Car-body suppliers need a robot that carries a spot welding gun round a body standing on a skid conveyor. A specialist maker of welding machines will build it and sell it through dealers. Their fitters install it, and later change a motor or gearbox in the cell with hand tools. The product is a six-axis industrial robot arm with its pedestal, welding gun, cables and hoses. It is a middle-priced machine: a stopped line costs the user more than a slightly dearer robot.

The drive cabinet and the weld inverter are supplied separately. The air carries weld spatter, grinding dust and splashed cooling water.

Some interfaces are fixed. The floor has sixteen anchors on a circle of 1,120 mm. The arm must also fit users' existing pedestals: eight M24 bolts on a circle of 800 mm, in pairs 15° apart about the diagonals, with two 25 mm guide sleeves on the same circle. The tool face follows ISO 9409-1-160. The gun takes standard 20 mm electrode caps.

| Need | Target or limit |
|---|---|
| Yearly volume | 400 |
| Payload | 200 kg, 300 mm out from the tool face |
| Reach, first axis to wrist centre | 2.60 m |
| Swing about the upright axis | at least 300° |
| Speed of the three main axes | at least 90°/s |
| Return to a weld | within 0.5 mm at the caps |
| Weld force; current | 3,500 N; 10 kA, a tenth of the time |
| Gun opening; depth over a flange | at least 100 mm; 250 mm |
| Arm's foot above the floor | at least 400 mm |
| Mass, complete | at most 2,200 kg |
| Supply; mean power without welding | 400 V; 3 kW |
| Cooling water | 6 bar |
| Sealing of drives and electronics | IP65 |

**Design reasoning**

**What 200 kg at 2.60 m asks**

The load sits 300 mm beyond the tool face. With 200 mm from wrist centre to face, its lever about axis 5 is 500 mm: 200 × 9.81 × 0.5 = 981 N·m. Axis 4 sees the same when the wrist is bent square. About axis 3 the load alone asks 200 × 9.81 × 1.65 = 3,240 N·m; with the arm's own weight I estimate 4,600. At axis 2, with everything stretched out, the estimate is 12,300.

The links are 320 mm forward to the shoulder, 1,125 to the elbow, then 1,142.5 along and 200 up to the wrist. The last two make 1,160 in a straight line. The lower arm leans at most 85°, so reach is 320 + 1,125 × sin 85° + 1,160 = 2,601 mm.

**Holding up the lower arm**

A bare drive for 12,300 N·m would need nearly twice the reducer and nearly twice the motor. A counterweight 0.5 m behind the axis would need about 940 kg to give 4,600 N·m, which breaks the mass limit. A spring balancer gives that moment instead. It pivots on the frame and pulls on a 200 mm crank.

Three nested springs total about 90 N/mm. They pull about 12 kN with the arm upright and, after 212 mm of stroke, about 31.5 kN at full lean. At 60° the pull is 24 kN on a lever of 195 mm, or 4,600 N·m. The worst remainder is an estimated 6,800 N·m. The motor gives 35 N·m × 250 × 0.78 = 6,825. That leaves nothing spare on an estimate, so it isn't shown to be enough. Its brake holds 50 × 250 = 12,500 N·m, so by estimate the arm just stays up with the balancer unhooked. That is too little to work under, and a motor takes its brake with it when it is changed. So a lock screw goes across axis 2 and another across axis 3 before a motor or the balancer comes off. They fit in one pose only, with the lower arm 48° back and the forearm level. A failed motor can't drive its link there. Two chain hoists that pull against each other must then take hold of the link before the brake is released by hand, and draw it into this pose. At full stretch lock 2 would have to hold 12,300 N·m; here the weight pulls back with an estimated 800 to 2,400, and the balancer forward with 20 kN on 178 mm, or 3,600, so the lock takes less than that. The balancer's unloading tool, which isn't in the model yet, has to hold the same 20 kN. Each lock is an M20x110 of class 10.9 from the box. It stands in a thread, in the frame's cheek or in an ear at the elbow, and its end enters the next link's end-stop lug. Lock 2 carries at most 3,600/0.224 = 16 kN and lock 3 4,600/0.19 = 24 kN, which bends it at an estimated 560 MPa against a yield of 940. For motors 4 to 6 the gun is first lowered onto a trestle for 500 kg, which is still to be drawn and also comes in the box, and strapped down. A reducer also carries the arm beyond it, which must hang from a hoist before that reducer is changed.

**One-sided lower arm, hollow first axis**

A forked lower arm would need a second bearing at each end, in line with the first. The cycloidal reducers already contain main bearings that take tilting moments, so the arm stands on one side only. The price is twist: about 570 kg hangs 0.24 m beside it, 1.3 kN·m. An iron box section with 13 mm walls carries that at about 2 MPa of shear, and the harness runs inside it.

Cables looped round the outside of axis 1 would be dragged through 340°. A hollow reducer lets them rise through an 82 mm lined tube. The motor therefore stands 150 mm aside and drives through 24 and 96 teeth, 200:1 in all. I estimate the inertia at full stretch at 3,500 kg·m², so the reducer's peak of 12,500 N·m would allow 110°/s in just over half a second; the motor's limit of 17 kW makes it a little longer. The estimated tilting moment is 15 kN·m at full reach and 26 in a stop; the reducer takes 20 and 39.

A 40 mm pin under the frame meets a lug on the base. At peak torque it carries 12,500/0.285 = 44 kN, about 103 mm below its seat, which bends it at 720 MPa. That is close to yield for tempered 42CrMo4 of this size. In a crash it bends and is replaced. But at 110°/s the stretched arm brings ½ × 3,500 × 1.92² = 6,450 J. As it bends, the pin resists with about 1.7 × 44 = 75 kN, and a drive that still pushes cancels 44 of this; the other 31 would take 208 mm to stop the arm, more than the pin's free length. The stop needs a buffer, and a pin and lug sized for this energy and the drive's push together, at the cost of some of the 340° swing. A swing of 300° leaves 20° a side, or 99 mm at the pin, for the buffer's travel and its solid length. With 60 mm of travel it would take 6,450 + 44,000 × 0.06 = 9,090 J, a mean force of 152 kN. That is twice what this pin resists with, so buffer, pin, lug and the castings round them have to be worked out together.

**Motors at the wrist, cables through the forearm**

Wrist motors behind the elbow would send nested shafts through the forearm and fill the hole that the cables need. Putting the 11 kg and 6 kg motors in the wrist adds only about 160 N·m to axis 3. That axis has a reducer rated at 4,900 N·m against the estimated 4,600, a lead of only 6%.

Axis 4 gets 11 × 30 × 3.8 × 0.9 = 1,130 N·m. Backlash in its last gear pair shows directly at the gun, since the caps can swing 860 mm from the axis. An eccentric ring closes the mesh until at most 0.03 mm of backlash is left on a 114 mm radius: 0.03/114 × 860 = 0.23 mm at the caps. A fixed centre distance would add the castings' tolerance to this.

Axis 5 passes three spur gears and a 57:1 reducer, 133:1 in all. The reducer's 1,000 N·m is the limit, and load and wrist together ask about as much. Axis 6 gives 5.5 × 105 × 0.78 = 450 N·m, which holds the full payload 229 mm off its axis.

**A gun that reaches over a flange**

A C gun puts its cylinder in line with the caps. This one has a case about 340 mm long and 110 square, which would need room beside every weld. An X gun sends in only slim copper arms. The cylinder pushes on a 494 mm lever and the caps press on one of 472 mm, so 3,500 N at the caps needs 3,340 of the cylinder's 4,000 N. Its 133 mm working stroke opens the caps by 125 mm.

Each arm is aged copper-chromium-zirconium tube, 40 mm across with a 12 mm bore. Where it leaves the holder it bears 3,500 × 284/6,230 = 160 MPa; at the cylinder's peak it stays under 300, against a yield of 380. Fatigue at the clamp's edge, over millions of welds, has yet to be worked out. Water runs down an inner tube to the cap and back round it. Holder and lever are insulated from the gun's plates, so the current stays in conductors, shunt, holder, lever, arms and caps.

**Iron where it is thick, sheet where it is flat**

At 400 a year, patterns and core boxes for sand casting pay, and dedicated dies for parts this large don't. Base, frame, arms and wrist are ductile iron, with 3 mm of stock on machined faces and generally 1.5° of draft. Wrist covers are cast aluminium. Hose brackets and gun plates are laser-cut.

The pedestal is welded from S235: a 10 mm drum, a rib under each foot and a 30 mm top. It lifts the foot to 460 mm. Its four seats are milled after welding, since welding pulls the plate out of flat.

Motors, reducers, the ground gear pair of axis 4, bearings, seals, transformer, cylinder and the hose retract unit are bought.

**Keeping hoses and water in order**

The harness goes from the rear box through the base, lower arm and forearm. A clamp inside the forearm makes axis 4 twist the cables over about a metre, instead of at the wrist motors. Weld power, water and gun leads share the way up through axis 1, then run outside, mostly in a 70 mm conduit, because they wear first. O-rings, gaskets and lip seals close the drives; the connection box is welded tight and its panel sits on a gasket.

**Building and repairing it**

Pedestal, base and reducer 1 come first, then frame, lower arm and balancer. The upper arm and the wrist are built on benches and screwed on; motor 3 and the wrist's cable cover follow. Cables are drawn in before the covers close. Each motor is held by four screws; the two in the wrist lie under covers. The gun comes off by four long screws and returns on two pins.

**Check against the brief**

- Payload: not shown. By estimate axes 2 and 5 have no margin and axis 3 has 6%: their moments must be summed from weighed links, and a stronger drive fitted where one falls short; the tilting loads on the reducers of axes 2, 3, 5 and 6 are still to be checked against their bearings. Full speed under full load is short-time duty; heating is to be tested. The gun weighs about 95 kg.
- Reach: met, 2,601 mm.
- Swing: missed until the buffered stop is worked out; it takes some of the 340° drawn and must leave at least 300°.
- Speed: met in short moves, 110°/s; axis 2 then turns its motor at 4,583 of 4,600 rpm.
- Return to a weld: to be tested. Axis 4's last gear pair takes up to 0.23 of the 0.5 mm; the lost motion of its gearbox and of the other axes must first be added.
- Weld force and opening: met, 3,500 N and 125 mm.
- Flange depth: about 300 mm up to the shunt with the gun open. How far it sags as the gun shuts must be worked out, and the shunt shortened if under 250 is left.
- Current: designed for 12 kA; heating to be tested.
- Foot height: met, 460 mm.
- Mass: budget 1,735 kg. Castings with few pockets may add a tenth, about 1,900; to be weighed.
- Supply: 400 V motors, met. Mean power: to be tested.
- Water at 6 bar, IP65 and the conduit under spatter: to be tested.
- Floor, foot, tool face and caps: met, with sixteen anchors on 1,120 mm, eight M24 and two 25 mm sleeves on 800, eleven M12 on 160, and 20 mm caps.
- Repair in the cell: open. Spare motors 1 and 5 and axis 4's spare primary gearbox must come with their pinions shrunk on. The gear on reducer 5 covers its output screws, so changing this reducer also takes a puller, and a heater to shrink the gear on again. Each gearbox change has to be tried with hand tools and hoists.
- Volume: the processes suit 400 a year. Price: not costed.

The outside conduit is a compromise: with it fitted, axis 5 is held to ±105° instead of ±130°, and axes 3, 4 and 6 are narrowed too.

I have yet to put the buffered stop of axis 1 into the model that follows. I won't release it without that.

design.py (build123d, millimetres) builds the pieces and their assembly, and ends with product, the parts list, where each made piece names the folder of its shop programs. Its other words: bodies: what moves as one, the first standing still; joins: how the copies of a body hold; joints: a tree, each at 0 in the pose drawn; stops: copies that meet at the end of a range; loops: pins that close a linkage; couples: gears, screws, belts and cables; springs: their two ends; cables: drawn only; order: each copy with the way it comes from, and how far; show: about six seconds of the product at work; stands: false if it is held, hung or bolted down; mounted: what a wall, door or bench holds; yearly: how many are made in a year; spec: the ratings, loads, sizes and flows of such a product; drives: what moves each axis; tools: tool points with their payload; unit: two parts of one bought reducer or screw. Part 1 of 5:

FILE: design.py
"""Six-axis spot welding robot, 200 kg at 2.60 m, with its pedestal, dress pack and servo X gun.

Each link is drawn in its own frame: x forward, y to the left, z up, with the origin on the link's axis.
A casting is its body less its cores less its list of cuts; the same list is what the machines cut.
"""
import math
from collections import defaultdict
from contextlib import contextmanager
from dataclasses import dataclass, replace
from functools import cache

from build123d import *


# ---------------------------------------------------------------- Axes
PEDESTAL_H = 460
SHOULDER_X, SHOULDER_Z = 320, 780
LOWER_ARM_L, ELBOW_RISE, FOREARM_L, FLANGE_X = 1125, 200, 1142.5, 200
POSE = {1: 0, 2: -48, 3: 48, 4: 90, 5: -7, 6: -86}
RANGE = {1: (-170, 170), 2: (-65, 85), 3: (-180, 70), 4: (-300, 300), 5: (-130, 130), 6: (-360, 360)}
SPEED = {1: 110, 2: 110, 3: 110, 4: 190, 5: 150, 6: 210}

# ---------------------------------------------------------------- Shop sizes
STOCK = 3          # on cast faces that are machined
DRAFT = 1.5        # degrees
PRINT = 30         # how far a core stands out of its casting
PLAY = 0.04        # off a pilot or shaft, on the diameter
TIGHT = 0.05       # of a press fit
SNUG = 0.02        # of a ball bearing in its seat, or off a close pilot
KEYED = 0.015      # on a k6 shaft; warmed to 100 C, its gear slides on by hand
BUSH_PLAY = 0.14   # off what runs in a pressed bush, which closes by 0.05
LEAD = 0.8         # lead-in chamfer
PITCH = {3: 0.5, 4: 0.7, 5: 0.8, 6: 1, 8: 1.25, 10: 1.5, 12: 1.75, 16: 2, 20: 2.5, 24: 3}
HEAD = {3: (5.5, 2.5), 4: (7, 3), 5: (8.5, 4), 6: (10, 5), 8: (13, 6), 10: (16, 8), 12: (18, 10), 16: (24, 14)}  # ISO 4762: head, key
CLEAR = {3: 3.4, 4: 4.5, 5: 5.5, 6: 6.6, 8: 9, 10: 11, 12: 13.5, 16: 17.5, 24: 26}
SPOT = {4: 9, 5: 10, 6: 12, 8: 15, 10: 18, 12: 22, 16: 28}
KEYS = {5: (5, 2, 2.3), 6: (6, 2.5, 2.8), 8: (7, 3, 3.3), 10: (8, 3, 3.3), 25: (14, 5, 5.4)}      # DIN 6885, by width: height, how far it stands out, depth in the hub
CLINCH = {4: (5.4, 7.9)}      # self-clinching nuts: hole, body
GASKET_T, GASKET_GAP = 1.5, 1.2      # sheet rubber, free and squeezed
# Socket screws are of class 12.9; screws, set screws and studs that have no locknut go in with threadlocker.
SET_SCREW_L, SMALL_PLUG_L = 8, 8
TOOLING_D = 9      # holes by which a casting is screwed to the machine's table

X, Y, Z = Vector(1, 0, 0), Vector(0, 1, 0), Vector(0, 0, 1)
STANDING = (Align.CENTER, Align.CENTER, Align.MIN)
HANGING = (Align.CENTER, Align.CENTER, Align.MAX)


# ---------------------------------------------------------------- Sketch helpers
def level(z):
    """The plane at that height; its sketch axes are x and y."""
    return Plane.XY.offset(z)


def side(y):
    """The plane at that y; its sketch axes are x and z."""
    return Plane.XZ.offset(-y)


def front(x):
    """The plane at that x; its sketch axes are y and z."""
    return Plane.YZ.offset(x)


def facing(at, way):
    """The place at a point whose z runs along way."""
    return Plane(at, x_dir=Y if abs(way.X) > 0.99 else (X - way * way.X).normalized(), z_dir=way).location


def polar(r, angle, centre=(0, 0)):
    return centre[0] + r * math.cos(math.radians(angle)), centre[1] + r * math.sin(math.radians(angle))


def spots(plane, points):
    return [plane.from_local_coords(tuple(p)) for p in points]


def ring(plane, d, count, start=0.0, centre=(0, 0)):
    return spots(plane, [polar(d / 2, start + 360 * k / count, centre) for k in range(count)])


def grid(us, vs):
    return [(u, v) for u in us for v in vs]


def belt_edges(circles, inset=0.0):
    """The arcs and lines of a belt laid anticlockwise round circles (u, v, r); a negative r is a hollow, 0 a sharp corner."""
    rims = [(Vector(u, v), r - inset) for u, v, r in circles]
    normals = [math.atan2((b - a).Y, (b - a).X) - math.acos((p - q) / (b - a).length) for (a, p), (b, q) in zip(rims, rims[1:] + rims[:1])]
    on = lambda rim, t: rim[0] + Vector(math.cos(t), math.sin(t)) * rim[1]
    edges = []
    for k, rim in enumerate(rims):
        first, last = normals[k - 1], normals[k]
        turn = (last - first) % math.tau if rim[1] > 0 else -((first - last) % math.tau)
        if rim[1]:
            edges.append(Edge.make_three_point_arc(on(rim, first), on(rim, first + turn / 2), on(rim, last)))
        edges.append(Edge.make_line(on(rim, last), on(rims[(k + 1) % len(rims)], last)))
    return edges


def belt(circles, inset=0.0):
    return Face(Wire(belt_edges(circles, inset)))


def corners(points):
    """The circles that round a polygon's corners (u, v) or (u, v, radius)."""
    if sum(a[0] * b[1] - a[1] * b[0] for a, b in zip(points, points[1:] + points[:1])) < 0:
        points = points[::-1]
    circles = []
    for before, here, after in zip(points[-1:] + points[:-1], points, points[1:] + points[:1]):
        p, r = Vector(here[:2]), here[2] if len(here) > 2 else 0
        a, b = (Vector(before[:2]) - p).normalized(), (Vector(after[:2]) - p).normalized()
        centre = p + (a + b) * (r / abs(a.cross(b).Z)) if r else p
        circles.append((centre.X, centre.Y, math.copysign(r, b.cross(a).Z)))
    return circles


def outline(points):
    return belt(corners(list(points)))


def oblong(u0, u1, v0, v1, r=0):
    return [(u0, v0, r), (u1, v0, r), (u1, v1, r), (u0, v1, r)]


def section(points):
    """Half the section of a round piece about z, from (r, z) corners."""
    return Plane.XZ * outline(points)


def disc(plane, d, centre=(0, 0)):
    return plane * Pos(*centre) * Face(Wire.make_circle(d / 2))


def moulding(planes, circles, profile):
    """The solid whose wall has a profile of corners (inset, height, radius) all round a belt outline."""
    plane, heights = planes(0), (profile[0][1], profile[-1][1])
    up = planes(1).origin - plane.origin
    drawn = belt_edges(corners([(1000, heights[0]), *profile, (1000, heights[1])]))
    wall = [e for e in drawn if max((e @ 0).X, (e @ 1).X) < 999]
    faces = [planes(h) * belt(circles, max(p.X for e in wall for p in (e @ 0, e @ 1) if abs(p.Y - h) < 0.001)) for h in heights]
    for edge in (plane * e for e in belt_edges(circles)):
        inward = plane.z_dir.cross(edge % 0)
        for e in (Plane(edge @ 0, x_dir=inward, z_dir=inward.cross(up)) * e for e in wall):
            if edge.geom_type == GeomType.LINE:
                faces.append(Face.extrude(e, edge @ 1 - edge @ 0))
            else:
                faces.append(Face.revolve(e, math.degrees(edge.length / edge.radius), Axis(edge.arc_center, (edge @ 0 - edge.arc_center).cross(edge % 0))))
    return Solid(Shell(faces))


def slab(planes, circles, low, parting, high, edges=(0, 0), draft=DRAFT):
    """A belt outline that is widest at the parting and drafted to low and high, where its edges are rounded."""
    rounding = {parting: 0, low: edges[0], high: edges[1]}
    return moulding(planes, circles, [(abs(h - parting) * math.tan(math.radians(draft)), h, rounding[h]) for h in sorted(rounding)])


def lying_in(shape, plane):
    return [e for e in shape.edges() if all(abs(plane.to_local_coords(e @ t).Z) < 0.001 for t in (0, 0.5, 1))]


def turned(way, place):
    return (place * Pos(way)).position - place.position


def point(place, *at):
    return (place * Pos(*at)).position


# ---------------------------------------------------------------- Machined features
@dataclass
class Holes:
    """Holes from points on a face that looks along way. kind: drill, ream, tap, or spot (a flat seat at the points, cut down from depth above)."""
    points: list
    way: Vector
    d: float
    depth: float
    kind: str = "drill"
    through: bool = False
    fine: float = 0
    pointed: bool = False

    @property
    def pitch(self):
        return self.fine or PITCH[self.d]

    def at(self, place):
        return replace(self, points=[point(place, p) for p in self.points], way=turned(self.way, place))

    def threads(self):
        return [{"male": False, "d": self.d, "pitch": self.pitch, "from": p, "to": p - self.way * self.depth} for p in self.points]

    def cutters(self):
        r, h = self.d / 2, self.depth
        wall = [(r, h), (r, 0)] if self.kind == "spot" else [(r, 0), (r, -h)]
        if self.kind == "tap" and not self.through:
            wall += [(r - self.pitch / 2, -h), (r - self.pitch / 2, -h - 2 * self.pitch)]
        if self.kind == "ream" and not self.through:
            wall[-1:] = [(r, -h - 0.5 * self.pointed), (r - 0.15, -h - 0.5 * self.pointed), (r - 0.15, -h - 1)]
        tool = Solid.revolve(section([(0, wall[0][1]), *wall, (0, wall[-1][1] - self.pointed * wall[-1][0] / math.tan(math.radians(59)))]), 360, Axis.Z)
        return [facing(p, self.way) * tool for p in self.points]


@dataclass
class Bore:
    """A round cut from its floor at centre, open along way. A fit has its mouth so far above the floor, with a lead-in unless another bore leads to it."""
    centre: tuple
    way: Vector
    d: float
    height: float
    mouth: float = 0
    lead: bool = True

    def cutters(self):
        r = self.d / 2
        wall = [(r, self.mouth - LEAD), (r + 2 * LEAD, self.mouth + LEAD), (0, self.mouth + LEAD)] if self.mouth and self.lead else [(r, self.height), (0, self.height)]
        return [facing(self.centre, self.way) * Solid.revolve(section([(0, 0), (r, 0), *wall]), 360, Axis.Z)]


def seat(mouth, way, d, depth):
    """An H7 bore from its mouth down to a shoulder."""
    return Bore(Vector(mouth) - way * depth, way, d, depth + LEAD, depth)


@dataclass
class Flat:
    """A flat cut: everything above that face, up to height along way."""
    face: Face
    way: Vector
    height: float

    def cutters(self):
        return [Solid.extrude(self.face, self.way * self.height)]


@dataclass
class Bolts:
    """Socket screws through points on a joint's face; way points to their heads, which bear grip above it."""
    points: list
    way: Vector
    size: int
    grip: float
    length: int

    @property
    def name(self):
        return f"Screw M{self.size}x{self.length}"

    def at(self, place):
        return replace(self, points=[point(place, p) for p in self.points], way=turned(self.way, place))

    @property
    def heads(self):
        return [p + self.way * self.grip for p in self.points]

    def holes(self):
        return Holes(self.heads, self.way, CLEAR[self.size], self.grip, through=True)

    def holes_from_joint(self):
        return Holes(self.points, -self.way, CLEAR[self.size], self.grip, through=True)

    def seats(self, depth):
        return Holes(self.heads, self.way, SPOT[self.size], depth, "spot")

    def taps(self, through=0, spare=2):
        """Through a wall of that thickness, or blind and so many pitches past the tip."""
        return Holes(self.points, self.way, self.size, through or self.length - self.grip + spare * PITCH[self.size], "tap", bool(through))


@dataclass
class Dowels:
    """Locating pins through points on a joint's face, half in each piece."""
    points: list
    way: Vector
    d: int
    length: int

    def at(self, place):
        return replace(self, points=[point(place, p) for p in self.points], way=turned(self.way, place))

    def holes(self, sign=1):
        return Holes(self.points, self.way * sign, self.d, self.length / 2 + 0.5, "ream")


def zero_mark(at, way):
    """A reamed hole in a link's rim. At the zero of an axis it lies in line with its mate on the next link, and the mastering gauge goes into both"""
    return Holes([Vector(at) + way], way, 4, 6, "ream", pointed=True)


def machine(cuts):
    """Takes the cuts off the part that is being built, one after another."""
    for cut in cuts:
        add(cut.cutters(), mode=Mode.SUBTRACT, clean=False)


def pilot_r(d):
    """The radius of a pilot that slips into a milled seat of that diameter."""
    return (d - round(0.07 + d / 4000, 2)) / 2


def male(d, pitch, start, end):
    return {"male": True, "d": d, "pitch": pitch, "from": [0, 0, start], "to": [0, 0, end]}


# ---------------------------------------------------------------- Motors and reducers: catalogue sizes
@dataclass(frozen=True)
class Motor:
    """A servo motor: flange face at z = 0, body toward +z, keyed shaft toward -z."""
    name: str
    rating: str
    kg: float
    size: int
    length: int
    pilot: float
    circle: int
    screw: int
    screw_length: int
    flange: int
    shaft: int
    shaft_length: int
    key: int
    cable: int
    box: int = 0      # how high the terminal box stands on its cover

    @property
    def bolts(self):
        return Bolts(ring(level(0), self.circle, 4, 45), Z, self.screw, self.flange, self.screw_length)

    @property
    def cover_bolts(self):
        u, v = round(0.14 * self.size), round(0.4 * self.size)
        return Bolts(spots(level(self.length), grid((-u, u), (-v, v))), Z, 5, MOTOR_COVER_T, 16)

    @property
    def glands(self):
        return Holes(ring(level(self.length + self.box + MOTOR_COVER_T), round(0.66 * self.size), 2), Z, GLAND_D, MOTOR_COVER_T, "tap", True, 1.5)

    @property
    def o_ring(self):
        return round(self.pilot) + 4, 2

    @property
    def gear_length(self):
        """Between the shaft's shoulder and its circlip."""
        return self.shaft_length - SHAFT_COLLAR - CIRCLIP_END

    @property
    def rear(self):
        return corners([(*polar((self.size / 2 - 1) / math.cos(math.pi / 8), 22.5 + 45 * k), 8) for k in range(8)])

    def terminal_room(self, wall=0):
        return [(s * 0.16 * self.size, 0, 0.28 * self.size + wall) for s in (-1, 1)]


@dataclass(frozen=True)
class Reducer:
    """A cycloidal reducer with its main bearings and seal: output face at z = 0, motor side toward +z."""
    name: str
    rating: str
    kg: float
    ratio: float
    d: int
    length: int
    flange: tuple
    nose: int
    spigot: int
    output: int
    input: int
    cord: int

    @property
    def o_ring(self):
        """On the flange's motor side; reducer 5 is fitted from that side, and has it round its nose."""
        return self.nose - 2 * self.cord if self is RV5 else self.spigot + self.cord + 1, self.cord


MOTOR_COVER_T, GLAND_D, TERMINAL_ROOM, MOTOR_PILOT_H = 5, 20, 40, 5
BRAKE_L, RESOLVER_L, SHAFT_COLLAR, CIRCLIP_END = 32, 18, 7, 4
LARGE = Motor("Large motor", "400 V 28 A, 35 N m, to 4600 rpm, 5.5 kW steady and 17 kW in a move, brake 50 N m", 25, 180, 235, 114.3, 200, 12, 35, 18, 32, 63, 10, 13, box=35)
MEDIUM = Motor("Medium motor", "400 V 8.5 A, 11 N m, to 4500 rpm, 2.5 kW steady and 5 kW in a move, brake 16 N m", 11, 130, 185, 110, 145, 8, 25, 13, 22, 81, 6, 10)
SMALL = Motor("Small motor", "400 V 4.2 A, 5.5 N m, to 4500 rpm, 1.5 kW steady and 2.5 kW in a move, brake 8 N m", 6, 90, 180, 80, 100, 6, 20, 10, 16, 35, 5, 9)
MOTORS = (LARGE, MEDIUM, SMALL)
AXIS_MOTORS = {1: LARGE, 2: LARGE, 3: LARGE, 4: MEDIUM, 5: MEDIUM, 6: SMALL}

RV1 = Reducer("Reducer 1", "hollow, 5000 N m, tilting moment 20 kN m and 39 kN m in a stop", 92, 50, 440, 155, (95, 135), 400, 380, 330, 136, 3)
RV2 = Reducer("Reducer 2", "7000 N m", 100, 250, 400, 155, (70, 100), 340, 350, 310, 50, 3)
RV3 = Reducer("Reducer 3", "4900 N m", 56, 236, 325, 138, (50, 75), 276, 276, 250, 50, 3)
RV5 = Reducer("Reducer 5", "1000 N m", 13, 57, 208, 80, (23, 43), 179, 179, 150, 22, 2)
RV6 = Reducer("Reducer 6", "490 N m", 6.5, 105, 160, 65, (30, 47), 134, 128, 112, 28, 2)
REDUCERS = (RV1, RV2, RV3, RV5, RV6)
CASE_BACK = 8      # of a case behind the output face
NOSE_RING_Z, OUTPUT_RING = 15, (132, 2)      # reducer 5: its output screws stand in oil, so a second O-ring lies round them
FRAME_BOLT_ANGLES = [37.5, 52.5, 127.5, 142.5] + [202.5 + 15 * k for k in range(10)]
CASE_BOLTS = {
    RV1: Bolts(spots(level(RV1.flange[1]), [polar(205, a) for a in FRAME_BOLT_ANGLES]), Z, 16, 85, 110),
    RV2: Bolts(ring(level(RV2.flange[1]), 376, 24, 7.5), -Z, 12, 30, 50),
    RV3: Bolts(ring(level(RV3.flange[1]), 302, 16, 11.25), -Z, 12, 25, 45),
    RV5: Bolts(ring(level(RV5.flange[0]), 194, 12, 15), Z, 8, 20, 30),
    RV6: Bolts(ring(level(RV6.flange[1]), 147, 12, 15), -Z, 6, 17, 30),
}
OUTPUT_BOLTS = {
    RV1: Bolts(ring(level(0), 280, 16, 11.25), -Z, 16, 30, 55),
    RV2: Bolts(ring(level(0), 270, 24, 7.5), -Z, 16, 30, 55),
    RV3: Bolts(ring(level(0), 200, 12, 15), -Z, 16, 25, 50),
    RV5: Bolts(ring(level(0), 116, 8, 22.5), Z, 10, 65, 80),
    RV6: Bolts(ring(level(0), 76, 8, 22.5), -Z, 10, 11, 25),
}
OUTPUT_DOWELS = {
    RV1: Dowels(ring(level(0), 280, 1), -Z, 12, 24),
    RV2: Dowels(ring(level(0), 236, 1), -Z, 12, 24),
    RV3: Dowels(ring(level(0), 200, 1), -Z, 12, 24),
    RV5: Dowels(ring(level(0), 116, 2, 90), -Z, 8, 20),
    RV6: Dowels(ring(level(0), 76, 1), -Z, 8, 20),
}
MOTOR_GAP = {RV2: 192, RV3: 270, RV6: 87}      # from the output face to the motor's flange
MOTOR_OF = {RV2: AXIS_MOTORS[2], RV3: AXIS_MOTORS[3], RV6: AXIS_MOTORS[6]}
DRAIN_R, DRAIN_D, DRAIN_RING = 140, 8, (12, 2)      # reducer 1 drains through its carrier, between two screws on the right
PRIMARY_L, PRIMARY_PILOT, PRIMARY_SHAFT, PRIMARY_REACH, PRIMARY_KEY, PRIMARY_RATIO = 125, 90, 30, 116, 8, 30
PRIMARY_NOSE, PRIMARY_JOURNAL = 68, 40      # its taper roller bearings reach to the pinion
PRIMARY_RING = (PRIMARY_PILOT + 6, 2)
PRIMARY_MOTOR = Pos(0, 0, PRIMARY_L) * Rot(0, 0, 45)
KEY_L = 25      # keyways are JS9, DIN 6885
SHAFT_CIRCLIPS = {32: (30.3, 38, 1.5), 30: (28.6, 36, 1.5), 22: (21, 27, 1.2), 16: (15.2, 20, 1)}      # DIN 471, by shaft: groove, outside, thickness


def key_on(shaft, width, start):
    """The section of a key on the +x side of a shaft along z."""
    return level(start) * outline(oblong(0, shaft / 2 + KEYS[width][1], -width / 2, width / 2))


def keyway_in(bore, width, start):
    return level(start) * outline(oblong(0, bore / 2 + KEYS[width][2], -width / 2, width / 2))


def gear_seat(d, shoulder, width):
    """The outside of a shaft's end from its shoulder, with the groove for a circlip behind the gear; width is negative toward -z."""
    s, r, (root, _, thickness) = math.copysign(1, width), (d + KEYED) / 2, SHAFT_CIRCLIPS[d]
    beyond = [(r, 0), (root / 2, 0), (root / 2, thickness + 0.1), (r, thickness + 0.1), (r, CIRCLIP_END - LEAD), (r - LEAD, CIRCLIP_END), (0, CIRCLIP_END)]
    return [(r, shoulder), *[(radius, shoulder + width + s * z) for radius, z in beyond]]


def groove(z, o_ring, way):
    """The section of a face groove that squeezes the O-ring by a fifth."""
    bore, cord = o_ring
    return section(oblong(bore / 2 - 0.15 * cord, bore / 2 + 1.15 * cord, z, z + way * 0.8 * cord))


def shaft_groove(r, z, o_ring, bore):
    """The corners, by rising z, of a groove in a shaft of radius r; the bore squeezes its O-ring by a fifth."""
    root, half = bore / 2 - 0.8 * o_ring[1], 0.65 * o_ring[1]
    return [(r, z - half), (root, z - half), (root, z + half), (r, z + half)]


def make_stator(m):
    terminals = m.length - TERMINAL_ROOM
    with BuildPart() as part:
        with BuildSketch():
            Rectangle(m.size, m.size)
            Circle(m.circle / 2 + 1.3 * m.screw, mode=Mode.INTERSECT)
        extrude(amount=m.flange)
        with BuildSketch():
            RegularPolygon(m.size / 2 - 1, 8, major_radius=False, rotation=22.5)
        extrude(amount=m.length)
        Cylinder(pilot_r(m.pilot), MOTOR_PILOT_H, align=HANGING)
        chamfer(lying_in(part, level(-MOTOR_PILOT_H)), LEAD)
        journal, tunnel, brake = (m.shaft + PLAY) / 2, m.size / 4, terminals - BRAKE_L
        revolve(section([(0, -MOTOR_PILOT_H), (journal + 4, -MOTOR_PILOT_H), (journal + 4, 20), (tunnel, 20), (tunnel, brake - 12), (journal, brake - 12),
                         (journal, brake), (tunnel, brake), (tunnel, terminals), (0, terminals)]), Axis.Z, mode=Mode.SUBTRACT)
        extrude(level(terminals) * belt(m.terminal_room()), TERMINAL_ROOM, Z, mode=Mode.SUBTRACT)
        with BuildSketch(level(terminals)):      # keyed sockets; a lead's crimped contacts pass its gland, and then click into the plug
            for p, size in zip(m.glands.points, (round(0.15 * m.size), 14)):      # power, resolver
                with Locations((p.X, p.Y)):
                    Rectangle(size, size + 3)
                    Trapezoid(size - 1.5, size, 88, mode=Mode.SUBTRACT)
        extrude(amount=9)
        revolve(groove(0, m.o_ring, 1), Axis.Z, mode=Mode.SUBTRACT)
        machine([m.bolts.holes(), m.cover_bolts.taps()])
    return part.part


def make_rotor(m):
    r, magnets, terminals = m.shaft / 2, m.size / 4 - 1, m.length - TERMINAL_ROOM
    rear, end = terminals - BRAKE_L - 12.05, terminals + RESOLVER_L
    with BuildPart() as part:
        revolve(section([*gear_seat(m.shaft, -SHAFT_COLLAR, -m.gear_length)[::-1], (r + 4, -SHAFT_COLLAR), (r + 4, 20.05), (magnets, 20.05), (magnets, rear), (r, rear), (r, end), (0, end)]), Axis.Z)
        extrude(key_on(m.shaft, m.key, CIRCLIP_END - m.shaft_length), min(KEY_L, m.gear_length), Z)
    return part.part


def make_ring(bore, outside, width):
    with BuildPart() as part:
        Cylinder(outside / 2, width, align=STANDING)
        Cylinder(bore / 2, width, align=STANDING, mode=Mode.SUBTRACT)
    return part.part


def make_bush(bore, outside, length):
    return make_ring(bore, outside + TIGHT, length)


def make_brake(m):
    return make_ring(m.shaft + 1, m.size / 2, BRAKE_L)


def make_resolver(m):
    return make_ring(m.shaft + 1, m.size / 2, RESOLVER_L)


def make_motor_cover(m):
    with BuildPart() as part:
        extrude(level(m.length) * belt(m.rear), MOTOR_COVER_T, Z)
        machine([m.cover_bolts.holes(), m.glands])
    return part.part


# The large motor's cover is a terminal box: 75 from the sockets' floor to the glands, for a plug of 35 and the fan of its six cores
TERMINAL_BOX_SEATS = 2      # how deep the screws' and the glands' seats are sunk
TERMINAL_BOX_TOP = LARGE.glands.points[0].Z + TERMINAL_BOX_SEATS
TERMINAL_BOX_CUTS = [Flat(level(LARGE.length) * belt(LARGE.rear, -4), -Z, STOCK), LARGE.cover_bolts.holes_from_joint(),
                     LARGE.cover_bolts.seats(STOCK), Holes(LARGE.glands.points, Z, 30, STOCK, "spot"), LARGE.glands]


@cache
def terminal_box_body():
    rim = LARGE.length - STOCK
    with BuildPart() as part:
        add(slab(level, LARGE.rear, rim, rim, LARGE.length + MOTOR_COVER_T + TERMINAL_BOX_SEATS, (0, 2)))
        add(slab(level, LARGE.terminal_room(MOTOR_COVER_T), rim, rim, TERMINAL_BOX_TOP, (0, 7)))
    return part.part


@cache
def terminal_box_cores():
    rim = LARGE.length - STOCK
    return [slab(level, LARGE.terminal_room(), rim, rim, LARGE.length + LARGE.box, (0, 3))]


def make_large_motor_cover():
    return casting(terminal_box_body(), terminal_box_cores(), TERMINAL_BOX_CUTS)


def make_motor_gasket(m):
    return make_gasket(level(m.length) * belt(m.rear), level(m.length) * belt(m.terminal_room()), m.cover_bolts)


def carrier_wall(rv, play):
    """The carrier's outside, with the shoulders of its two main bearings."""
    r = pilot_r(rv.output) + play
    return [(r, 0), (r, 0.3 * rv.length - play), (r + 5, 0.3 * rv.length - play), (r + 5, 0.7 * rv.length + play), (r, 0.7 * rv.length + play), (r, rv.length)]


def case_holes(rv):
    return CASE_BOLTS[rv].taps() if rv is RV1 else CASE_BOLTS[rv].holes()


def make_reducer_case(rv):
    low, high = rv.flange
    nose, spigot, rim = pilot_r(rv.nose), pilot_r(rv.spigot), rv.d / 2
    inside = carrier_wall(rv, PLAY)
    with BuildPart() as part:
        revolve(section([(inside[0][0], CASE_BACK), (nose - LEAD, CASE_BACK), (nose, CASE_BACK + LEAD), (nose, low), (rim, low), (rim, high), (spigot, high),
                         (spigot, rv.length - LEAD), (spigot - LEAD, rv.length), *inside[:0:-1]]), Axis.Z)
        revolve(section(shaft_groove(nose, NOSE_RING_Z, rv.o_ring, rv.nose)) if rv is RV5 else groove(high, rv.o_ring, -1), Axis.Z, mode=Mode.SUBTRACT)
        machine([case_holes(rv)])
    return part.part


def input_wall(rv, play):
    r = rv.input / 2 + play
    return [(r, 12 - play), (r + 4, 12 - play), (r + 4, 30 + play), (r, 30 + play)]


def make_reducer_output(rv):
    bolts, hollow = OUTPUT_BOLTS[rv], CENTRE_BORE / 2 if rv is RV1 else 0
    inside = input_wall(rv, PLAY)
    with BuildPart() as part:
        revolve(section([(hollow, 0), *carrier_wall(rv, 0), (inside[-1][0], rv.length), *inside[:0:-1], (hollow, inside[0][1])]), Axis.Z)
        if rv is RV5:
            revolve(groove(0, OUTPUT_RING, 1), Axis.Z, mode=Mode.SUBTRACT)
        if rv is RV1:
            port, sump = Vector(0, -DRAIN_R), inside[0][1] + DRAIN_D / 2 + 1
            revolve(Pos(port) * groove(0, DRAIN_RING, 1), Axis(port, Z), mode=Mode.SUBTRACT)
            machine([Holes([port], -Z, DRAIN_D, sump + DRAIN_D), Holes([port + Z * sump], -Y, DRAIN_D - 1, DRAIN_R - rv.input / 2)])
        machine([bolts.holes(), bolts.seats(rv.length - bolts.grip)] if rv is RV5 else [bolts.taps()])
        machine([OUTPUT_DOWELS[rv].holes()])
    return part.part


def make_reducer_input(rv):
    hollow, wall = CENTRE_BORE / 2 if rv is RV1 else 0, input_wall(rv, 0)
    end = {RV1: CENTRE_WHEEL_SEAT, RV5: WRIST_GEAR_Y + WRIST_GEAR_W - TILT_HALF}.get(rv) or MOTOR_GAP[rv] - 8
    tip = [(rv.input / 2, end), (hollow, end)]
    if rv is RV5:
        tip = [(rv.input / 2, rv.length + 1), (15, rv.length + 1), (15, end - WRIST_GEAR_W), *gear_seat(rv.input, end - WRIST_GEAR_W, WRIST_GEAR_W)]
    with BuildPart() as part:
        revolve(section([(hollow, wall[0][1]), *wall[1:], *tip]), Axis.Z)
        if rv is RV1:
            machine([CENTRE_WHEEL_BOLTS.at(Pos(0, 0, CENTRE_WHEEL_SEAT - CENTRE_WHEEL_RECESS)).taps()])
        elif rv is RV5:
            extrude(key_on(rv.input, MEDIUM.key, end), WRIST_GEAR_W, -Z)
        else:
            m = MOTOR_OF[rv]
            extrude(disc(level(end), m.shaft + KEYED), m.shaft_length, -Z, mode=Mode.SUBTRACT)
            extrude(keyway_in(m.shaft, m.key, end), m.shaft_length, -Z, mode=Mode.SUBTRACT)
    return part.part


def make_primary_case():
    """The planetary stage of axis 4: its flanges have the medium motor's bolt square."""
    m = MEDIUM
    with BuildPart() as part:
        with BuildSketch(level(0), Plane(PRIMARY_MOTOR).offset(-m.flange)):
            Rectangle(m.size, m.size)
            Circle(m.circle / 2 + 1.3 * m.screw, mode=Mode.INTERSECT)
        extrude(amount=m.flange)
        Cylinder(m.size / 2 - 3, PRIMARY_L, align=STANDING)
        pilot, r = (PRIMARY_PILOT - SNUG) / 2, PRIMARY_JOURNAL / 2 + PLAY
        revolve(section([(0, 0), (pilot, 0), (pilot, -30), (pilot - 1, -32), (pilot - 1, 1 - PRIMARY_NOSE), (pilot - 2, -PRIMARY_NOSE), (0, -PRIMARY_NOSE)]), Axis.Z)
        revolve(section([(0, -PRIMARY_NOSE), (r, -PRIMARY_NOSE), (r, 10), (45, 10), (45, 32), (r, 32), (r, 36), (24, 36), (24, 70), (18 + PLAY, 70), (18 + PLAY, PRIMARY_L - 6),
                         (m.pilot / 2, PRIMARY_L - 6), (m.pilot / 2, PRIMARY_L), (0, PRIMARY_L)]), Axis.Z, mode=Mode.SUBTRACT)
        revolve(groove(0, PRIMARY_RING, 1), Axis.Z, mode=Mode.SUBTRACT)
        machine([m.bolts.holes(), m.bolts.at(PRIMARY_MOTOR).taps(m.flange)])
    return part.part


def make_primary_output():
    r, shoulder = PRIMARY_JOURNAL / 2, PINION_4.width - PRIMARY_REACH
    with BuildPart() as part:
        revolve(section([*gear_seat(PRIMARY_SHAFT, shoulder, -PINION_4.width)[::-1], (r, shoulder), (r, 10 + PLAY), (44, 10 + PLAY), (44, 32 - PLAY), (0, 32 - PLAY)]), Axis.Z)
        extrude(key_on(PRIMARY_SHAFT, PRIMARY_KEY, 2 - PRIMARY_REACH), 40, Z)
    return part.part


def make_primary_input():
    end, depth = PRIMARY_L - 8, MEDIUM.shaft_length - 6
    with BuildPart() as part:
        revolve(section([(0, 32.5), (10, 32.5), (10, 36 + PLAY), (23, 36 + PLAY), (23, 70 - PLAY), (18, 70 - PLAY), (18, end), (0, end)]), Axis.Z)
        extrude(disc(level(end), MEDIUM.shaft + KEYED), depth, -Z, mode=Mode.SUBTRACT)
        extrude(keyway_in(MEDIUM.shaft, MEDIUM.key, end), depth, -Z, mode=Mode.SUBTRACT)
    return part.part


# ---------------------------------------------------------------- Gears
@dataclass(frozen=True)
class Gear:
    """A spur gear from z = 0 to width, with a tooth on +x; a hub (d, length) stands above it."""
    module: float
    teeth: int
    width: int
    bore: float
    key: int = 0
    hub: tuple = ()
    backlash: float = 0.12

    @property
    def r(self):
        return self.module * self.teeth / 2

    @property
    def length(self):
        return self.width + (self.hub[1] if self.hub else 0)

    def bore_wall(self, stock=0.0):
        """By rising z; a keyed bore has a lead-in at each end."""
        r = self.bore / 2
        return [(r + LEAD, 0), (r - stock, LEAD + stock), (r - stock, self.length - LEAD - stock), (r + LEAD, self.length)] if self.key else [(r, 0), (r, self.length)]


CENTRE_BORE, CENTRE_WHEEL_SEAT, CENTRE_WHEEL_RECESS = 100, 165, 3
WRIST_GEAR_Y, WRIST_GEAR_W, TILT_HALF = 163, 18, 80
# A motor's pinion is keyed and shrunk onto the shaft at 150 C, against its shoulder, and a circlip stands behind it.
PINION_1, WHEEL_1 = Gear(2.5, 24, 30, LARGE.shaft, LARGE.key, (50, LARGE.gear_length - 30)), Gear(2.5, 96, 22, CENTRE_BORE)
# The last stage of axis 4 is a gear maker's ground pair: case-hardened, then bore and flanks ground in one holding, so that the wheel runs true to 0.02.
# An eccentric ring closes the mesh at its tightest place, which leaves 0.02 of backlash on average and 0.03 at most.
PINION_4, WHEEL_4 = Gear(3, 20, 46, PRIMARY_SHAFT, PRIMARY_KEY, backlash=0.06), Gear(3, 76, 42, 95, 25, (112, 8), 0.06)
PINION_5 = Gear(2, 30, WRIST_GEAR_W, MEDIUM.shaft, MEDIUM.key, (40, MEDIUM.gear_length - WRIST_GEAR_W))
IDLER_5, WHEEL_5 = Gear(2, 85, WRIST_GEAR_W, 41, hub=(62, 4)), Gear(2, 70, WRIST_GEAR_W, RV5.input, MEDIUM.key)
WHEEL_4_PULLER = Holes(ring(level(0), 170, 2, 90), -Z, 10, 20, "tap")
CENTRE_WHEEL_BOLTS = Bolts(ring(level(CENTRE_WHEEL_RECESS), 118, 6), Z, 6, 12, 25)
CENTRE_WHEEL_BORE = [(RV1.input + PLAY, CENTRE_WHEEL_RECESS), (CENTRE_BORE, CENTRE_WHEEL_BOLTS.heads[0].Z), (134, WHEEL_1.width)]      # diameter, up to z
IDLER_BEARING, IDLER_CIRCLIP = (20, 47, 14), (42, 49.5, 1.75)      # DIN 472 for a bore of 47
IDLER_BORE = [(IDLER_BEARING[1] - SNUG, WRIST_GEAR_W), (IDLER_5.bore, IDLER_5.length)]
IDLER_BEARING_Z, CIRCLIP_GROOVE_W = WRIST_GEAR_W - IDLER_BEARING[2], 1.85


def stepped(bore):
    return [(d / 2, z) for (d, end), (_, start) in zip(bore, [(0, 0), *bore]) for z in (start, end)]


def teeth(g):
    """The involute outline, 20 degrees."""
    base, root, tip = g.r * math.cos(math.radians(20)), g.r - 1.25 * g.module, g.r + g.module
    involute = lambda r: math.degrees(math.tan(a := math.acos(min(base / r, 1))) - a)
    half = lambda r: 90 / g.teeth - math.degrees(g.backlash / 2 / g.r) + involute(g.r) - involute(r)
    foot, edges = max(base, root), []
    radii = [foot + (tip - foot) * f for f in (0, 0.12, 0.35, 0.65, 1)]
    for k in range(g.teeth):
        mid, step = 360 * k / g.teeth, 360 / g.teeth
        up, down = [polar(r, mid - half(r)) for r in radii], [polar(r, mid + half(r)) for r in radii[::-1]]
        edges += [Edge.make_spline([Vector(p) for p in up]), Edge.make_three_point_arc(up[-1], polar(tip, mid), down[0]), Edge.make_spline([Vector(p) for p in down]),
                  Edge.make_three_point_arc(polar(root, mid + half(root)), polar(root, mid + step / 2), polar(root, mid + step - half(root)))]
        if foot > root:
            edges += [Edge.make_line(polar(root, mid - half(root)), up[0]), Edge.make_line(down[-1], polar(root, mid + half(root)))]
    return Face(Wire(edges))


def make_gear(g):
    with BuildPart() as part:
        extrude(teeth(g), g.width, Z)
        if g.hub:
            extrude(disc(level(g.width), g.hub[0]), g.hub[1], Z)
        revolve(section([(0, 0), *g.bore_wall(), (0, g.length)]), Axis.Z, mode=Mode.SUBTRACT)
        if g.key:
            extrude(keyway_in(g.bore, g.key, 0), g.length, Z, mode=Mode.SUBTRACT)
    return part.part


def make_forearm_wheel():
    with BuildPart() as part:
        add(make_gear(WHEEL_4))
        machine([WHEEL_4_PULLER])
    return part.part


def make_centre_wheel():
    with BuildPart() as part:
        add(make_gear(WHEEL_1))
        revolve(section([(0, 0), *stepped(CENTRE_WHEEL_BORE), (0, WHEEL_1.width)]), Axis.Z, mode=Mode.SUBTRACT)
        machine([CENTRE_WHEEL_BOLTS.holes()])
    return part.part


def make_idler():
    with BuildPart() as part:
        add(make_gear(IDLER_5))
        revolve(section([(0, 0), *stepped(IDLER_BORE), (0, IDLER_5.length)]), Axis.Z, mode=Mode.SUBTRACT)
        extrude(disc(level(IDLER_BEARING_Z), IDLER_CIRCLIP[1]), CIRCLIP_GROOVE_W, -Z, mode=Mode.SUBTRACT)
    return part.part


# ---------------------------------------------------------------- Standard parts
@cache
def make_screw(size, length):
    head, key = HEAD[size]
    with BuildPart() as part:
        revolve(section([(0, -length), (size / 2 - 0.4, -length), (size / 2, 0.4 - length), (size / 2, 0), (head / 2, 0), (head / 2, 0.9 * size), (head / 2 - 0.09 * size, size), (0, size)]), Axis.Z)
        with BuildSketch(level(size)):
            RegularPolygon(key / 2, 6, major_radius=False)
        extrude(amount=-0.55 * size, mode=Mode.SUBTRACT)
    return part.part


def sink_screws(points, way, size):
    """Sunk screw heads in a face of the bought unit that is being built."""
    head, key = HEAD[size]
    for at in (facing(p, way) for p in points):
        extrude(at * disc(level(0), head + 2.5), size, -way, mode=Mode.SUBTRACT)
        extrude(at * disc(level(-1), head), size - 1, -way)
        extrude(at * outline([polar(key / math.sqrt(3), 60 * k) for k in range(6)]), 0.7 * size, -way, mode=Mode.SUBTRACT)


def make_clinch_nut(size):
    hole, body = CLINCH[size]
    return make_turned([(size / 2, -0.9), (hole / 2, -0.9), (hole / 2, 0), (body / 2, 0), (body / 2, 2), (size / 2, 2)])


def make_gasket(rim, opening, bolts):
    """Drawn at its free thickness, about the middle of the gap under its cover."""
    with BuildPart() as part:
        back = Pos(bolts.way * (GASKET_GAP - GASKET_T) / 2)
        extrude(back * rim, GASKET_T, bolts.way)
        extrude(back * opening, GASKET_T, bolts.way, mode=Mode.SUBTRACT)
        machine([bolts.at(back).holes()])
    return part.part


def make_set_screw(size, length):
    with BuildPart() as part:
        revolve(section([(0, -length), (0.4 * size, -length), (size / 2, 0.1 * size - length), (size / 2, 0), (0, 0)]), Axis.Z)
        with BuildSketch():
            RegularPolygon(size / 4, 6, major_radius=False)
        extrude(amount=-size / 2, mode=Mode.SUBTRACT)
    return part.part


def make_hexagon(across, height, shank=0, length=0, bore=0, collar=None):
    """A bolt, nut, plug, gland or hose fitting: a hexagon on z = 0, its shank below and a collar (d, height) above."""
    with BuildPart() as part:
        with BuildSketch():
            RegularPolygon(across / 2, 6, major_radius=False)
        extrude(amount=height)
        if shank:
            Cylinder(shank / 2, length, align=HANGING)
        if collar:
            Cylinder(collar[0] / 2, collar[1], align=STANDING)
        if bore:
            Hole(bore / 2)
    return part.part


def make_dowel(d, length):
    with BuildPart() as part:
        Cylinder(d / 2, length, align=STANDING)
        chamfer(part.edges().filter_by(GeomType.CIRCLE), d / 10)
    return part.part


DIAMOND_PLAY, DIAMOND_LAND = 0.05, {8: 1.3, 12: 2}      # a diamond pin takes up 0.15 of error in the distance between two holes
DIAMOND_TIGHT = {8: 0.025, 12: 0.03}      # its shank is ground to ISO 286 r6, for a hole reamed H7


def make_diamond_pin(d, length):
    """A locating pin with a round shank to press in; its head bears only on two lands, toward +y and -y."""
    r, land, shank = d / 2, DIAMOND_LAND[d] / 2, d + DIAMOND_TIGHT[d]
    with BuildPart() as part:
        with BuildSketch(level(length / 2)):
            Polygon((r, 0), (land, r), (-land, r), (-r, 0), (-land, -r), (land, -r), align=None)
            Circle((d - DIAMOND_PLAY) / 2, mode=Mode.INTERSECT)
        extrude(amount=length / 2)
        Cylinder(shank / 2, length / 2, align=STANDING)
        add(make_dowel(shank, length), mode=Mode.INTERSECT)
    return part.part


def make_circlip(bore, outside, thickness):
    with BuildPart() as part:
        add(make_ring(bore, outside, thickness))
        extrude(outline(oblong(0, outside, -bore / 6, bore / 6)), thickness, Z, mode=Mode.SUBTRACT)
    return part.part


def make_o_ring(bore, cord):
    with BuildPart() as part:
        Torus((bore + cord) / 2, cord / 2)
    return part.part


def raceway(bearing, play):
    bore, outside, width = bearing
    r, ridge = bore / 2 + 0.16 * (outside - bore) + play, 0.16 * (outside - bore)
    return [(r, 0), (r, 0.2 * width), (r + ridge, 0.35 * width), (r + ridge, 0.65 * width), (r, 0.8 * width), (r, width)]


def make_inner_ring(bearing):
    return make_turned([(bearing[0] / 2, 0), *raceway(bearing, 0), (bearing[0] / 2, bearing[2])])


def make_outer_ring(bearing):
    return make_turned([(bearing[1] / 2, 0), *raceway(bearing, PLAY / 2), (bearing[1] / 2, bearing[2])])


def make_shaft_seal(bore, outside, width):
    """A lip seal, DIN 3760; the lip is drawn a little into its shaft."""
    r, rim = bore / 2, outside / 2
    with BuildPart() as part:
        revolve(section([(rim, 0), (rim, width), (r + 1, width), (r + 1, 5), (r - 0.3, 3), (r + 1, 1), (r + 4, 1), (r + 4, width - 3), (rim - 3, width - 3), (rim - 3, 0)]), Axis.Z)
    return part.part


def make_wiper(bore, outside, width):
    """A wiper in a steel case; its lip stands 3 above the case, and is drawn a little into its shaft."""
    r, rim = bore / 2, outside / 2
    return make_turned([(r + 2, 0), (rim, 0), (rim, width), (r + 2, width), (r + 1, width + 3), (r - 0.3, width + 3), (r + 0.5, width - 1)])


# ---------------------------------------------------------------- End stops of axes 2 and 3
DAMPER_H, ABUTMENT_L, OVERRUN = 30, 80, 1      # the last in degrees
DAMPER_BOLT = Bolts([Vector()], Z, 10, 6, 25)
# For repairs a hexagon screw M20x110 locks axis 2, and another axis 3: it stands in a thread, and its end enters the moving link's lug. By axis: the angle at which it fits, and its radius
LOCKS, LOCK_D = {2: (-48, 224), 3: (48, 190)}, 20


@dataclass(frozen=True)
class EndStops:
    """Just past each end of the range a lug on the moving link meets a damper face on, and a cast abutment backs the damper."""
    axis: int
    centre: tuple
    inner: int
    outer: int
    lug: int
    lug_half: int
    parting: int
    y: int
    width: int

    @property
    def faces(self):
        """The abutments' faces at the parting: x runs outward, and z toward the lug."""
        low, high = RANGE[self.axis]
        middle = (self.inner + self.outer) / 2
        return [Pos(self.centre[0], self.parting, self.centre[1]) * Rot(0, end + s * (self.lug_half + OVERRUN) - self.lug, 0) * facing((middle, 0, -s * DAMPER_H), Z * s) for end, s in ((high, 1), (low, -1))]

    @property
    def dampers(self):
        """They lean with the abutments' draft, which is that of the lug too."""
        rises = [(self.y - self.parting) * turned(Y, at).Y for at in self.faces]
        return [at * Rot(-math.copysign(DRAFT, rise), 0, 0) * Pos(0, rise) for at, rise in zip(self.faces, rises)]

    @property
    def plan(self):
        half = (self.outer - self.inner) / 2
        return oblong(-half, half, -self.width / 2, self.width / 2, 4)

    @property
    def abutments(self):
        half = (self.outer - self.inner) / 2
        wedge = [(-half, 0, 5), (half, 0, 5), (half - 6, -25, 12), (-half, -ABUTMENT_L, 5)]
        return [corners([((p := point(at, u, 0, v)).X, p.Z, r) for u, v, r in wedge]) for at in self.faces]

    @property
    def lug_outline(self):
        return corners([(*polar(r, self.lug + s * self.lug_half), 5) for r, s in ((self.inner + 3, -1), (self.outer, -1), (self.outer, 1), (self.inner + 3, 1))])

    @property
    def lock(self):
        """Where the lock screw stands in the link that holds its thread, and where in the lug."""
        angle, r = LOCKS[self.axis]
        return polar(r, self.lug - angle, self.centre), polar(r, self.lug)


def make_damper(plan, height, bolts):
    with BuildPart() as part:
        extrude(outline(plan), height, Z)
        fillet(lying_in(part, level(height)), 2)
        machine([bolts.seats(height), bolts.holes()])
    return part.part


# ---------------------------------------------------------------- Pedestal
FLOOR_D, FLOOR_BORE, FLOOR_T = 1200, 860, 20
FLOOR_CHAMFER = 1
DRUM_D, DRUM_T, TOP_T, TOP_BORE = 1030, 10, 30, 600
SEAT_DEPTH = 2      # the four seats of the feet are milled in one plane after welding
SEAT_T = TOP_T - SEAT_DEPTH
DRUM_H = PEDESTAL_H - FLOOR_T - SEAT_T
ANCHORS = Holes(ring(level(FLOOR_T), 1120, 16), Z, 18, FLOOR_T, through=True)
RIB_T = 12
RIB_NOTCH = [(418, DRUM_H), (418, DRUM_H - 18, 8), (382, DRUM_H - 18, 8), (382, DRUM_H)]      # the drill for a guide sleeve runs out here
RIB = [(DRUM_D / 2 - DRUM_T - 0.1, 15), (DRUM_D / 2 - DRUM_T - 0.1, DRUM_H - 15), (490, DRUM_H), *RIB_NOTCH, (315, DRUM_H), (315, DRUM_H - 40, 10), (440, 40, 10), (440, 0), (490, 0)]

# The robot's standard foot: eight M24 on a circle of 800, and two guide sleeves
FOOT_ANGLES, FOOT_R, FOOT_H = (45, 135, 225, 315), 400, 55
FOOT_BOLTS = Bolts(spots(level(0), [polar(FOOT_R, a + b) for a in FOOT_ANGLES for b in (-7.5, 7.5)]), Z, 24, FOOT_H, 90)
FOOT_WASHER = (25, 50, 10)      # DIN 7349
SLEEVE_D, SLEEVE_L = 25, 115
SLEEVES = ring(level(0), 2 * FOOT_R, 2, 135)
TOP_EDGE_R = 10
FOOT_PAD = oblong(350, 436, -80, 80, 20)
TOP_TOOLING = Holes(ring(level(SEAT_DEPTH), 650, 6), Z, TOOLING_D, TOP_T, through=True)
TOP_SEATS = [Flat(Rot(0, 0, a) * belt(corners(FOOT_PAD), -2), Z, SEAT_DEPTH) for a in FOOT_ANGLES]
TOP_CUTS = [FOOT_BOLTS.taps(SEAT_T), Holes(SLEEVES, Z, SLEEVE_D, SEAT_T, "ream", True)]


def make_floor_flange():
    with BuildPart() as part:
        Cylinder(FLOOR_D / 2, FLOOR_T, align=STANDING)
        chamfer(lying_in(part, level(FLOOR_T)), FLOOR_CHAMFER)
        Hole(FLOOR_BORE / 2)
        machine([ANCHORS])
    return part.part


def make_drum():
    return make_ring(DRUM_D - 2 * DRUM_T, DRUM_D, DRUM_H)


def make_pedestal_rib():
    with BuildPart() as part:
        extrude(outline(RIB), RIB_T, Z)
    return part.part


def make_guide_sleeve():
    """Tight in the top plate, and loose in the foot."""
    tight, loose = SLEEVE_D / 2 + 0.04, SLEEVE_D / 2 - 0.1
    return make_turned([(7.5, 0), (tight - LEAD, 0), (tight, LEAD), (tight, SEAT_T), (loose, SEAT_T), (loose, SLEEVE_L - 6), (loose - 2, SLEEVE_L), (7.5, SLEEVE_L)])


def make_top_plate():
    with BuildPart() as part:
        extrude(disc(level(SEAT_DEPTH), DRUM_D), TOP_T, -Z)
        fillet(lying_in(part, level(SEAT_DEPTH)), TOP_EDGE_R)
        Hole(TOP_BORE / 2)
        machine([TOP_TOOLING, *TOP_SEATS, *TOP_CUTS])
    return part.part


# ---------------------------------------------------------------- Base
SKIRT_R, SKIRT_LOW, SKIRT_TOP, COLLAR_R, COLLAR_TOP = 362, 20, 132, 236, 245
DECK_LOW, DECK_TOP = 100, 130
FIN_COUNT, FIN_TOP = 24, 189
FOOT = [(290, -122, 8), (410, -106, 12), (475, -42, 12), (475, 42, 12), (410, 106, 12), (290, 122, 8)]
RECESS, RECESS_FLOOR, BASE_WALL = oblong(256, 420, -70, 70, 16), 70, 14      # in the skirt, between the front feet
DUCT_X, DUCT_HALF, DUCT_TOP, DUCT_COVER_T = -380, 205, 205, 3
DUCT_WINDOW = oblong(-110, 110, 62, 172, 20)
REDUCER_1 = Pos(0, 0, DECK_TOP)
# The steel cable tube is hardened and ground where the frame's seal and wiper run on it; a plastic liner keeps the harness off the steel
TUBE_D, TUBE_BORE, TUBE_L, TUBE_FLANGE, TUBE_FLANGE_T, TUBE_TRACK = 95, 88, 262, 138, 8, 55
LINER_BORE, LINER_FLANGE_T, TUBE_MOUTH = 82, 5, 7
TUBE_RING, TUBE_RING_Z = (95, 3), 36      # it seals the tube in the carrier of reducer 1
TUBE_BOLTS = Bolts(ring(level(0), 122, 4, 45), -Z, 5, TUBE_FLANGE_T, 16)
LINER_BOLTS = replace(TUBE_BOLTS, grip=LINER_FLANGE_T, length=10).at(Pos(0, 0, -TUBE_FLANGE_T) * Rot(0, 0, 45))
DUCT_COVER = [(-376, -196, 6), (-205, -196, 6), (-205, -160, 6), (-312, -60, 30), (-312, 60, 30), (-205, 160, 6), (-205, 196, 6), (-376, 196, 6)]
DUCT_BOLTS = Bolts(spots(level(DUCT_TOP), grid((-362, -295, -222), (-182, 182))), Z, 6, DUCT_COVER_T, 12)
BOX_T, BOX_DEPTH, BOX_HALF, BOX_LOW, BOX_TOP = 2.5, 136, 330, 45, 220
BOX_BOLTS = Bolts(spots(front(DUCT_X), grid((-150, 150), (80, 165))), -X, 8, BOX_T, 16)
HAND_HOLES = grid((-325,), (-118, 118))      # under the duct cover
EARTH_BOLT = Bolts([Vector()], Z, 6, 1, 12)
BASE_EARTH_AT = facing((DUCT_X, -150, 122), -X)

# Rubber-lined clamps hold the harness; each place has its z out of the casting and its x along the cables
CABLE_CLAMPS = {"Base cable clamp": (78, 60), "Cable clamp": (36, 70), "Forearm cable clamp": (24, 62), "Wrist cable clamp": (16, 28)}      # bore, and height of its middle
CLAMP_STUD = Bolts([Vector()], Z, 10, 11, 25)
CLAMP_THREAD = Holes([Vector()], -Z, 10, 14, "tap")
BASE_CLAMP = Pos(-211.5, 0, 114.5) * Rot(0, 27, 0) * Rot(180, 0, 0)
BASE_TOOLING = Holes([point(Rot(0, 0, a), 453, v, FOOT_H + STOCK) for a in FOOT_ANGLES for v in (-28, 28)], Z, TOOLING_D, FOOT_H + STOCK - SKIRT_LOW, through=True)

BASE_CUTS = [
    *[Flat(Rot(0, 0, a) * belt(corners(FOOT_PAD), -4), -Z, STOCK) for a in FOOT_ANGLES],
    Bore((0, 0, DECK_LOW), -Z, 316, STOCK),
    Holes(SLEEVES, -Z, SLEEVE_D, FOOT_H + STOCK, "ream", True),
    TUBE_BOLTS.at(Pos(0, 0, DECK_LOW)).taps(),
    Bore((0, 0, COLLAR_TOP), Z, 2 * COLLAR_R + 4, STOCK), seat((0, 0, DECK_TOP + 5), Z, RV1.output, 5),
    OUTPUT_BOLTS[RV1].at(REDUCER_1).holes_from_joint(), OUTPUT_DOWELS[RV1].at(REDUCER_1).holes(-1),
    *[Bore(p, Z, FOOT_WASHER[1] + 2, STOCK) for p in FOOT_BOLTS.heads], replace(FOOT_BOLTS.holes_from_joint(), depth=FOOT_H + STOCK), *[Bore((*p, DUCT_TOP - 19), Z, 70, 19) for p in HAND_HOLES],
]
BREATHER_AT = Rot(0, 0, -6) * facing((COLLAR_R + 2, 0, 207), X)
BREATHER_PORT = Holes([Vector()], Z, 16, 22, "tap", True, 1.5).at(BREATHER_AT)
# The oil of axis 1 runs down through the deck and a hose to a plug in the skirt
DECK_DRAIN = Holes([Vector(0, -DRAIN_R, DECK_LOW)], -Z, 10, 10, "tap", fine=1)
SKIRT_DRAIN = Holes([Vector(0, 17 - SKIRT_R, 42)], Y, 10, 17, "tap", True, 1)
# The cooling water enters by the duct's left wall, outside the connection box; the duct is open below
WATER_PORTS = Holes(spots(side(DUCT_HALF - 3), grid((-272, -355), (165,))), Y, 16, 15, "tap", True, 1.5)
COUPLING_L = 22
BASE_JIG = [BASE_TOOLING, BREATHER_PORT, DUCT_BOLTS.taps(), BOX_BOLTS.taps(16), EARTH_BOLT.at(BASE_EARTH_AT).taps(16), CLAMP_STUD.at(BASE_CLAMP).taps(28), SKIRT_DRAIN, WATER_PORTS]
LIFTING_THREADS = replace(BASE_TOOLING, d=20, kind="tap")      # for the fork-lift pockets or eyebolts by which the robot is moved
BASE_LAST_JIG = [LIFTING_THREADS, DECK_DRAIN, Holes(DECK_DRAIN.points, -Z, DRAIN_D, DECK_TOP - DECK_LOW, through=True), zero_mark((0, COLLAR_R, 230), Y)]


@cache
def base_body():
    with BuildPart() as foot:
        add(slab(level, corners(FOOT), SKIRT_LOW, SKIRT_LOW, FOOT_H + STOCK, (0, 4)))
        add(slab(level, corners(FOOT_PAD), -STOCK, SKIRT_LOW, SKIRT_LOW, draft=5))
        for v in (-94, 94):
            loft([level(50) * outline(oblong(300, 410, v - 10, v + 10)), level(SKIRT_TOP + 1) * outline(oblong(303, 352, v - 7, v + 7))], ruled=True)
    with BuildPart() as fin:
        add(slab(level, corners(oblong(222, 326, -14, 14, 8)), SKIRT_TOP, SKIRT_TOP, FIN_TOP, draft=4))
        split(bisect_by=Plane((286, 0, FIN_TOP), z_dir=(-1, 0, -2)))
    with BuildPart() as part:
        revolve(section([(0, SKIRT_LOW), (SKIRT_R, SKIRT_LOW), (SKIRT_R - 4, SKIRT_TOP, 12), (296, 146, 30), (COLLAR_R + 2, 180, 14), (COLLAR_R, COLLAR_TOP + STOCK), (0, COLLAR_TOP + STOCK)]), Axis.Z)
        with PolarLocations(0, 4, FOOT_ANGLES[0]):
            add(foot.part)
        for start in (-127.5, 22.5):
            with PolarLocations(0, FIN_COUNT // 3, start, 120):
                add(fin.part)
        add(slab(level, corners(RECESS), RECESS_FLOOR, FIN_TOP, FIN_TOP, (6, 0)), mode=Mode.SUBTRACT)
        add(slab(level, corners(oblong(DUCT_X - 16, -150, -DUCT_HALF, DUCT_HALF, 14)), SKIRT_LOW, SKIRT_LOW, DUCT_TOP, (0, 3)))
        add(slab(level, corners(oblong(-305, -228, -27, 27, 6)), DUCT_TOP - 5, DUCT_TOP - 5, COLLAR_TOP - 1))      # the lug that stops axis 1
    return part.part


@cache
def base_cores():
    with BuildPart() as under:
        revolve(section([(0, -PRINT), (SKIRT_R - 14, -PRINT), (SKIRT_R - 18, SKIRT_TOP - 12, 8), (290, 132, 30), (232, 160, 8), (220, 116, 20), (180, 112, 8), (158, DECK_LOW - STOCK), (0, DECK_LOW - STOCK)]), Axis.Z)
        extrude(front(DUCT_X + 16) * outline(oblong(-DUCT_HALF + 18, DUCT_HALF - 18, -PRINT, DUCT_TOP - 17, 1)), 120, X)
        for a in FOOT_ANGLES:      # a rib and a block under each foot
            extrude(Rot(0, 0, a) * (level(-PRINT) * outline(oblong(332, 480, -100, 100, 10))), FOOT_H + PRINT, Z, mode=Mode.SUBTRACT)
            extrude(Rot(0, 0, a) * section([(170, 110), (340, 30), (350, 30), (350, 200), (170, 200)]), 8, both=True, mode=Mode.SUBTRACT)
        extrude(level(RECESS_FLOOR - BASE_WALL) * belt(corners(RECESS), 2 - BASE_WALL), FIN_TOP, Z, mode=Mode.SUBTRACT)
        extrude(front(DUCT_X) * outline(DUCT_WINDOW), 20, X)
        extrude(front(DUCT_X) * outline(oblong(-DUCT_HALF - 5, DUCT_HALF + 5, -PRINT, DUCT_TOP + 5)), PRINT, -X)
    with BuildPart() as well:
        revolve(section([(0, DECK_LOW - STOCK), (53, DECK_LOW - STOCK), (53, DECK_TOP - 3), (112, DECK_TOP - 3), (118, DECK_TOP + 5), (204, DECK_TOP + 5, 3), (208, 178, 20),
                         (223, 210, 20), (223, COLLAR_TOP + PRINT), (0, COLLAR_TOP + PRINT)]), Axis.Z)
    return [under.part, well.part]


def casting(body, cores, cuts):
    with BuildPart() as part:
        add(body)
        for core in cores:
            add(core, mode=Mode.SUBTRACT, clean=False)
        machine(cuts)
    return part.part


def make_base():
    return casting(base_body(), base_cores(), BASE_CUTS + BASE_JIG + BASE_LAST_JIG)


TUBE_COLLAR_R, LINER_R, LINER_LOW, LINER_TOP = pilot_r(CENTRE_BORE), TUBE_BORE / 2 - 0.2, -TUBE_FLANGE_T - LINER_FLANGE_T, TUBE_L + 3
TUBE_CUTS = [TUBE_BOLTS.holes(), LINER_BOLTS.taps(TUBE_FLANGE_T)]
TUBE_LINER = [(LINER_BORE / 2, 4, 30), (LINER_BORE / 2 + 9, LINER_LOW, 4), (TUBE_FLANGE / 2, LINER_LOW), (TUBE_FLANGE / 2, -TUBE_FLANGE_T), (LINER_R + TUBE_MOUTH, -TUBE_FLANGE_T),
              (LINER_R, TUBE_MOUTH), (LINER_R, LINER_TOP), (LINER_BORE / 2, LINER_TOP, 2)]
LINER_CUTS = [LINER_BOLTS.holes(), replace(LINER_BOLTS.holes(), d=SPOT[TUBE_BOLTS.size]).at(Rot(0, 0, 45))]
TRACK_RUN_OUT = (TUBE_D / 2 + 0.5, TUBE_L - TUBE_TRACK - 4)


def cable_tube(stock=0.0):
    """Its section, with so much stock on the seals' track."""
    r, track = TUBE_D / 2, TUBE_L - TUBE_TRACK
    return [(TUBE_BORE / 2 + TUBE_MOUTH, -TUBE_FLANGE_T), (TUBE_FLANGE / 2, -TUBE_FLANGE_T), (TUBE_FLANGE / 2, 0), (TUBE_COLLAR_R + 2, 0), (TUBE_COLLAR_R, 16),
            *shaft_groove(TUBE_COLLAR_R, TUBE_RING_Z, TUBE_RING, CENTRE_BORE), (TUBE_COLLAR_R, TUBE_RING_Z + 4.5), (r + 0.5, TUBE_RING_Z + 9), TRACK_RUN_OUT,
            (r + stock, track), (r + stock, TUBE_L - 3 - 2 * stock), (r - 1.5, TUBE_L), (TUBE_BORE / 2, TUBE_L), (TUBE_BORE / 2, TUBE_MOUTH)]


def make_turned(profile, cuts=()):
    with BuildPart() as part:
        revolve(section(profile), Axis.Z)
        machine(cuts)
    return part.part


def make_cable_tube():
    return make_turned(cable_tube(), TUBE_CUTS)


def make_tube_liner():
    return make_turned(TUBE_LINER, LINER_CUTS)


def make_cable_clamp(name):
    bore, rise = CABLE_CLAMPS[name]
    ears = bore / 2 + (16 if bore > 30 else 12)
    with BuildPart() as part:
        with BuildSketch():
            RegularPolygon(8.5, 6, major_radius=False)
        extrude(amount=rise)
        extrude(disc(front(0), bore + 8, (0, rise)), 10, both=True)
        extrude(front(0) * outline(oblong(-ears, ears, rise - 4, rise + 4)), 10, both=True)      # the ears by which its halves close
        extrude(disc(front(0), bore, (0, rise)), 10, both=True, mode=Mode.SUBTRACT)
        machine([CLAMP_THREAD])
    return part.part
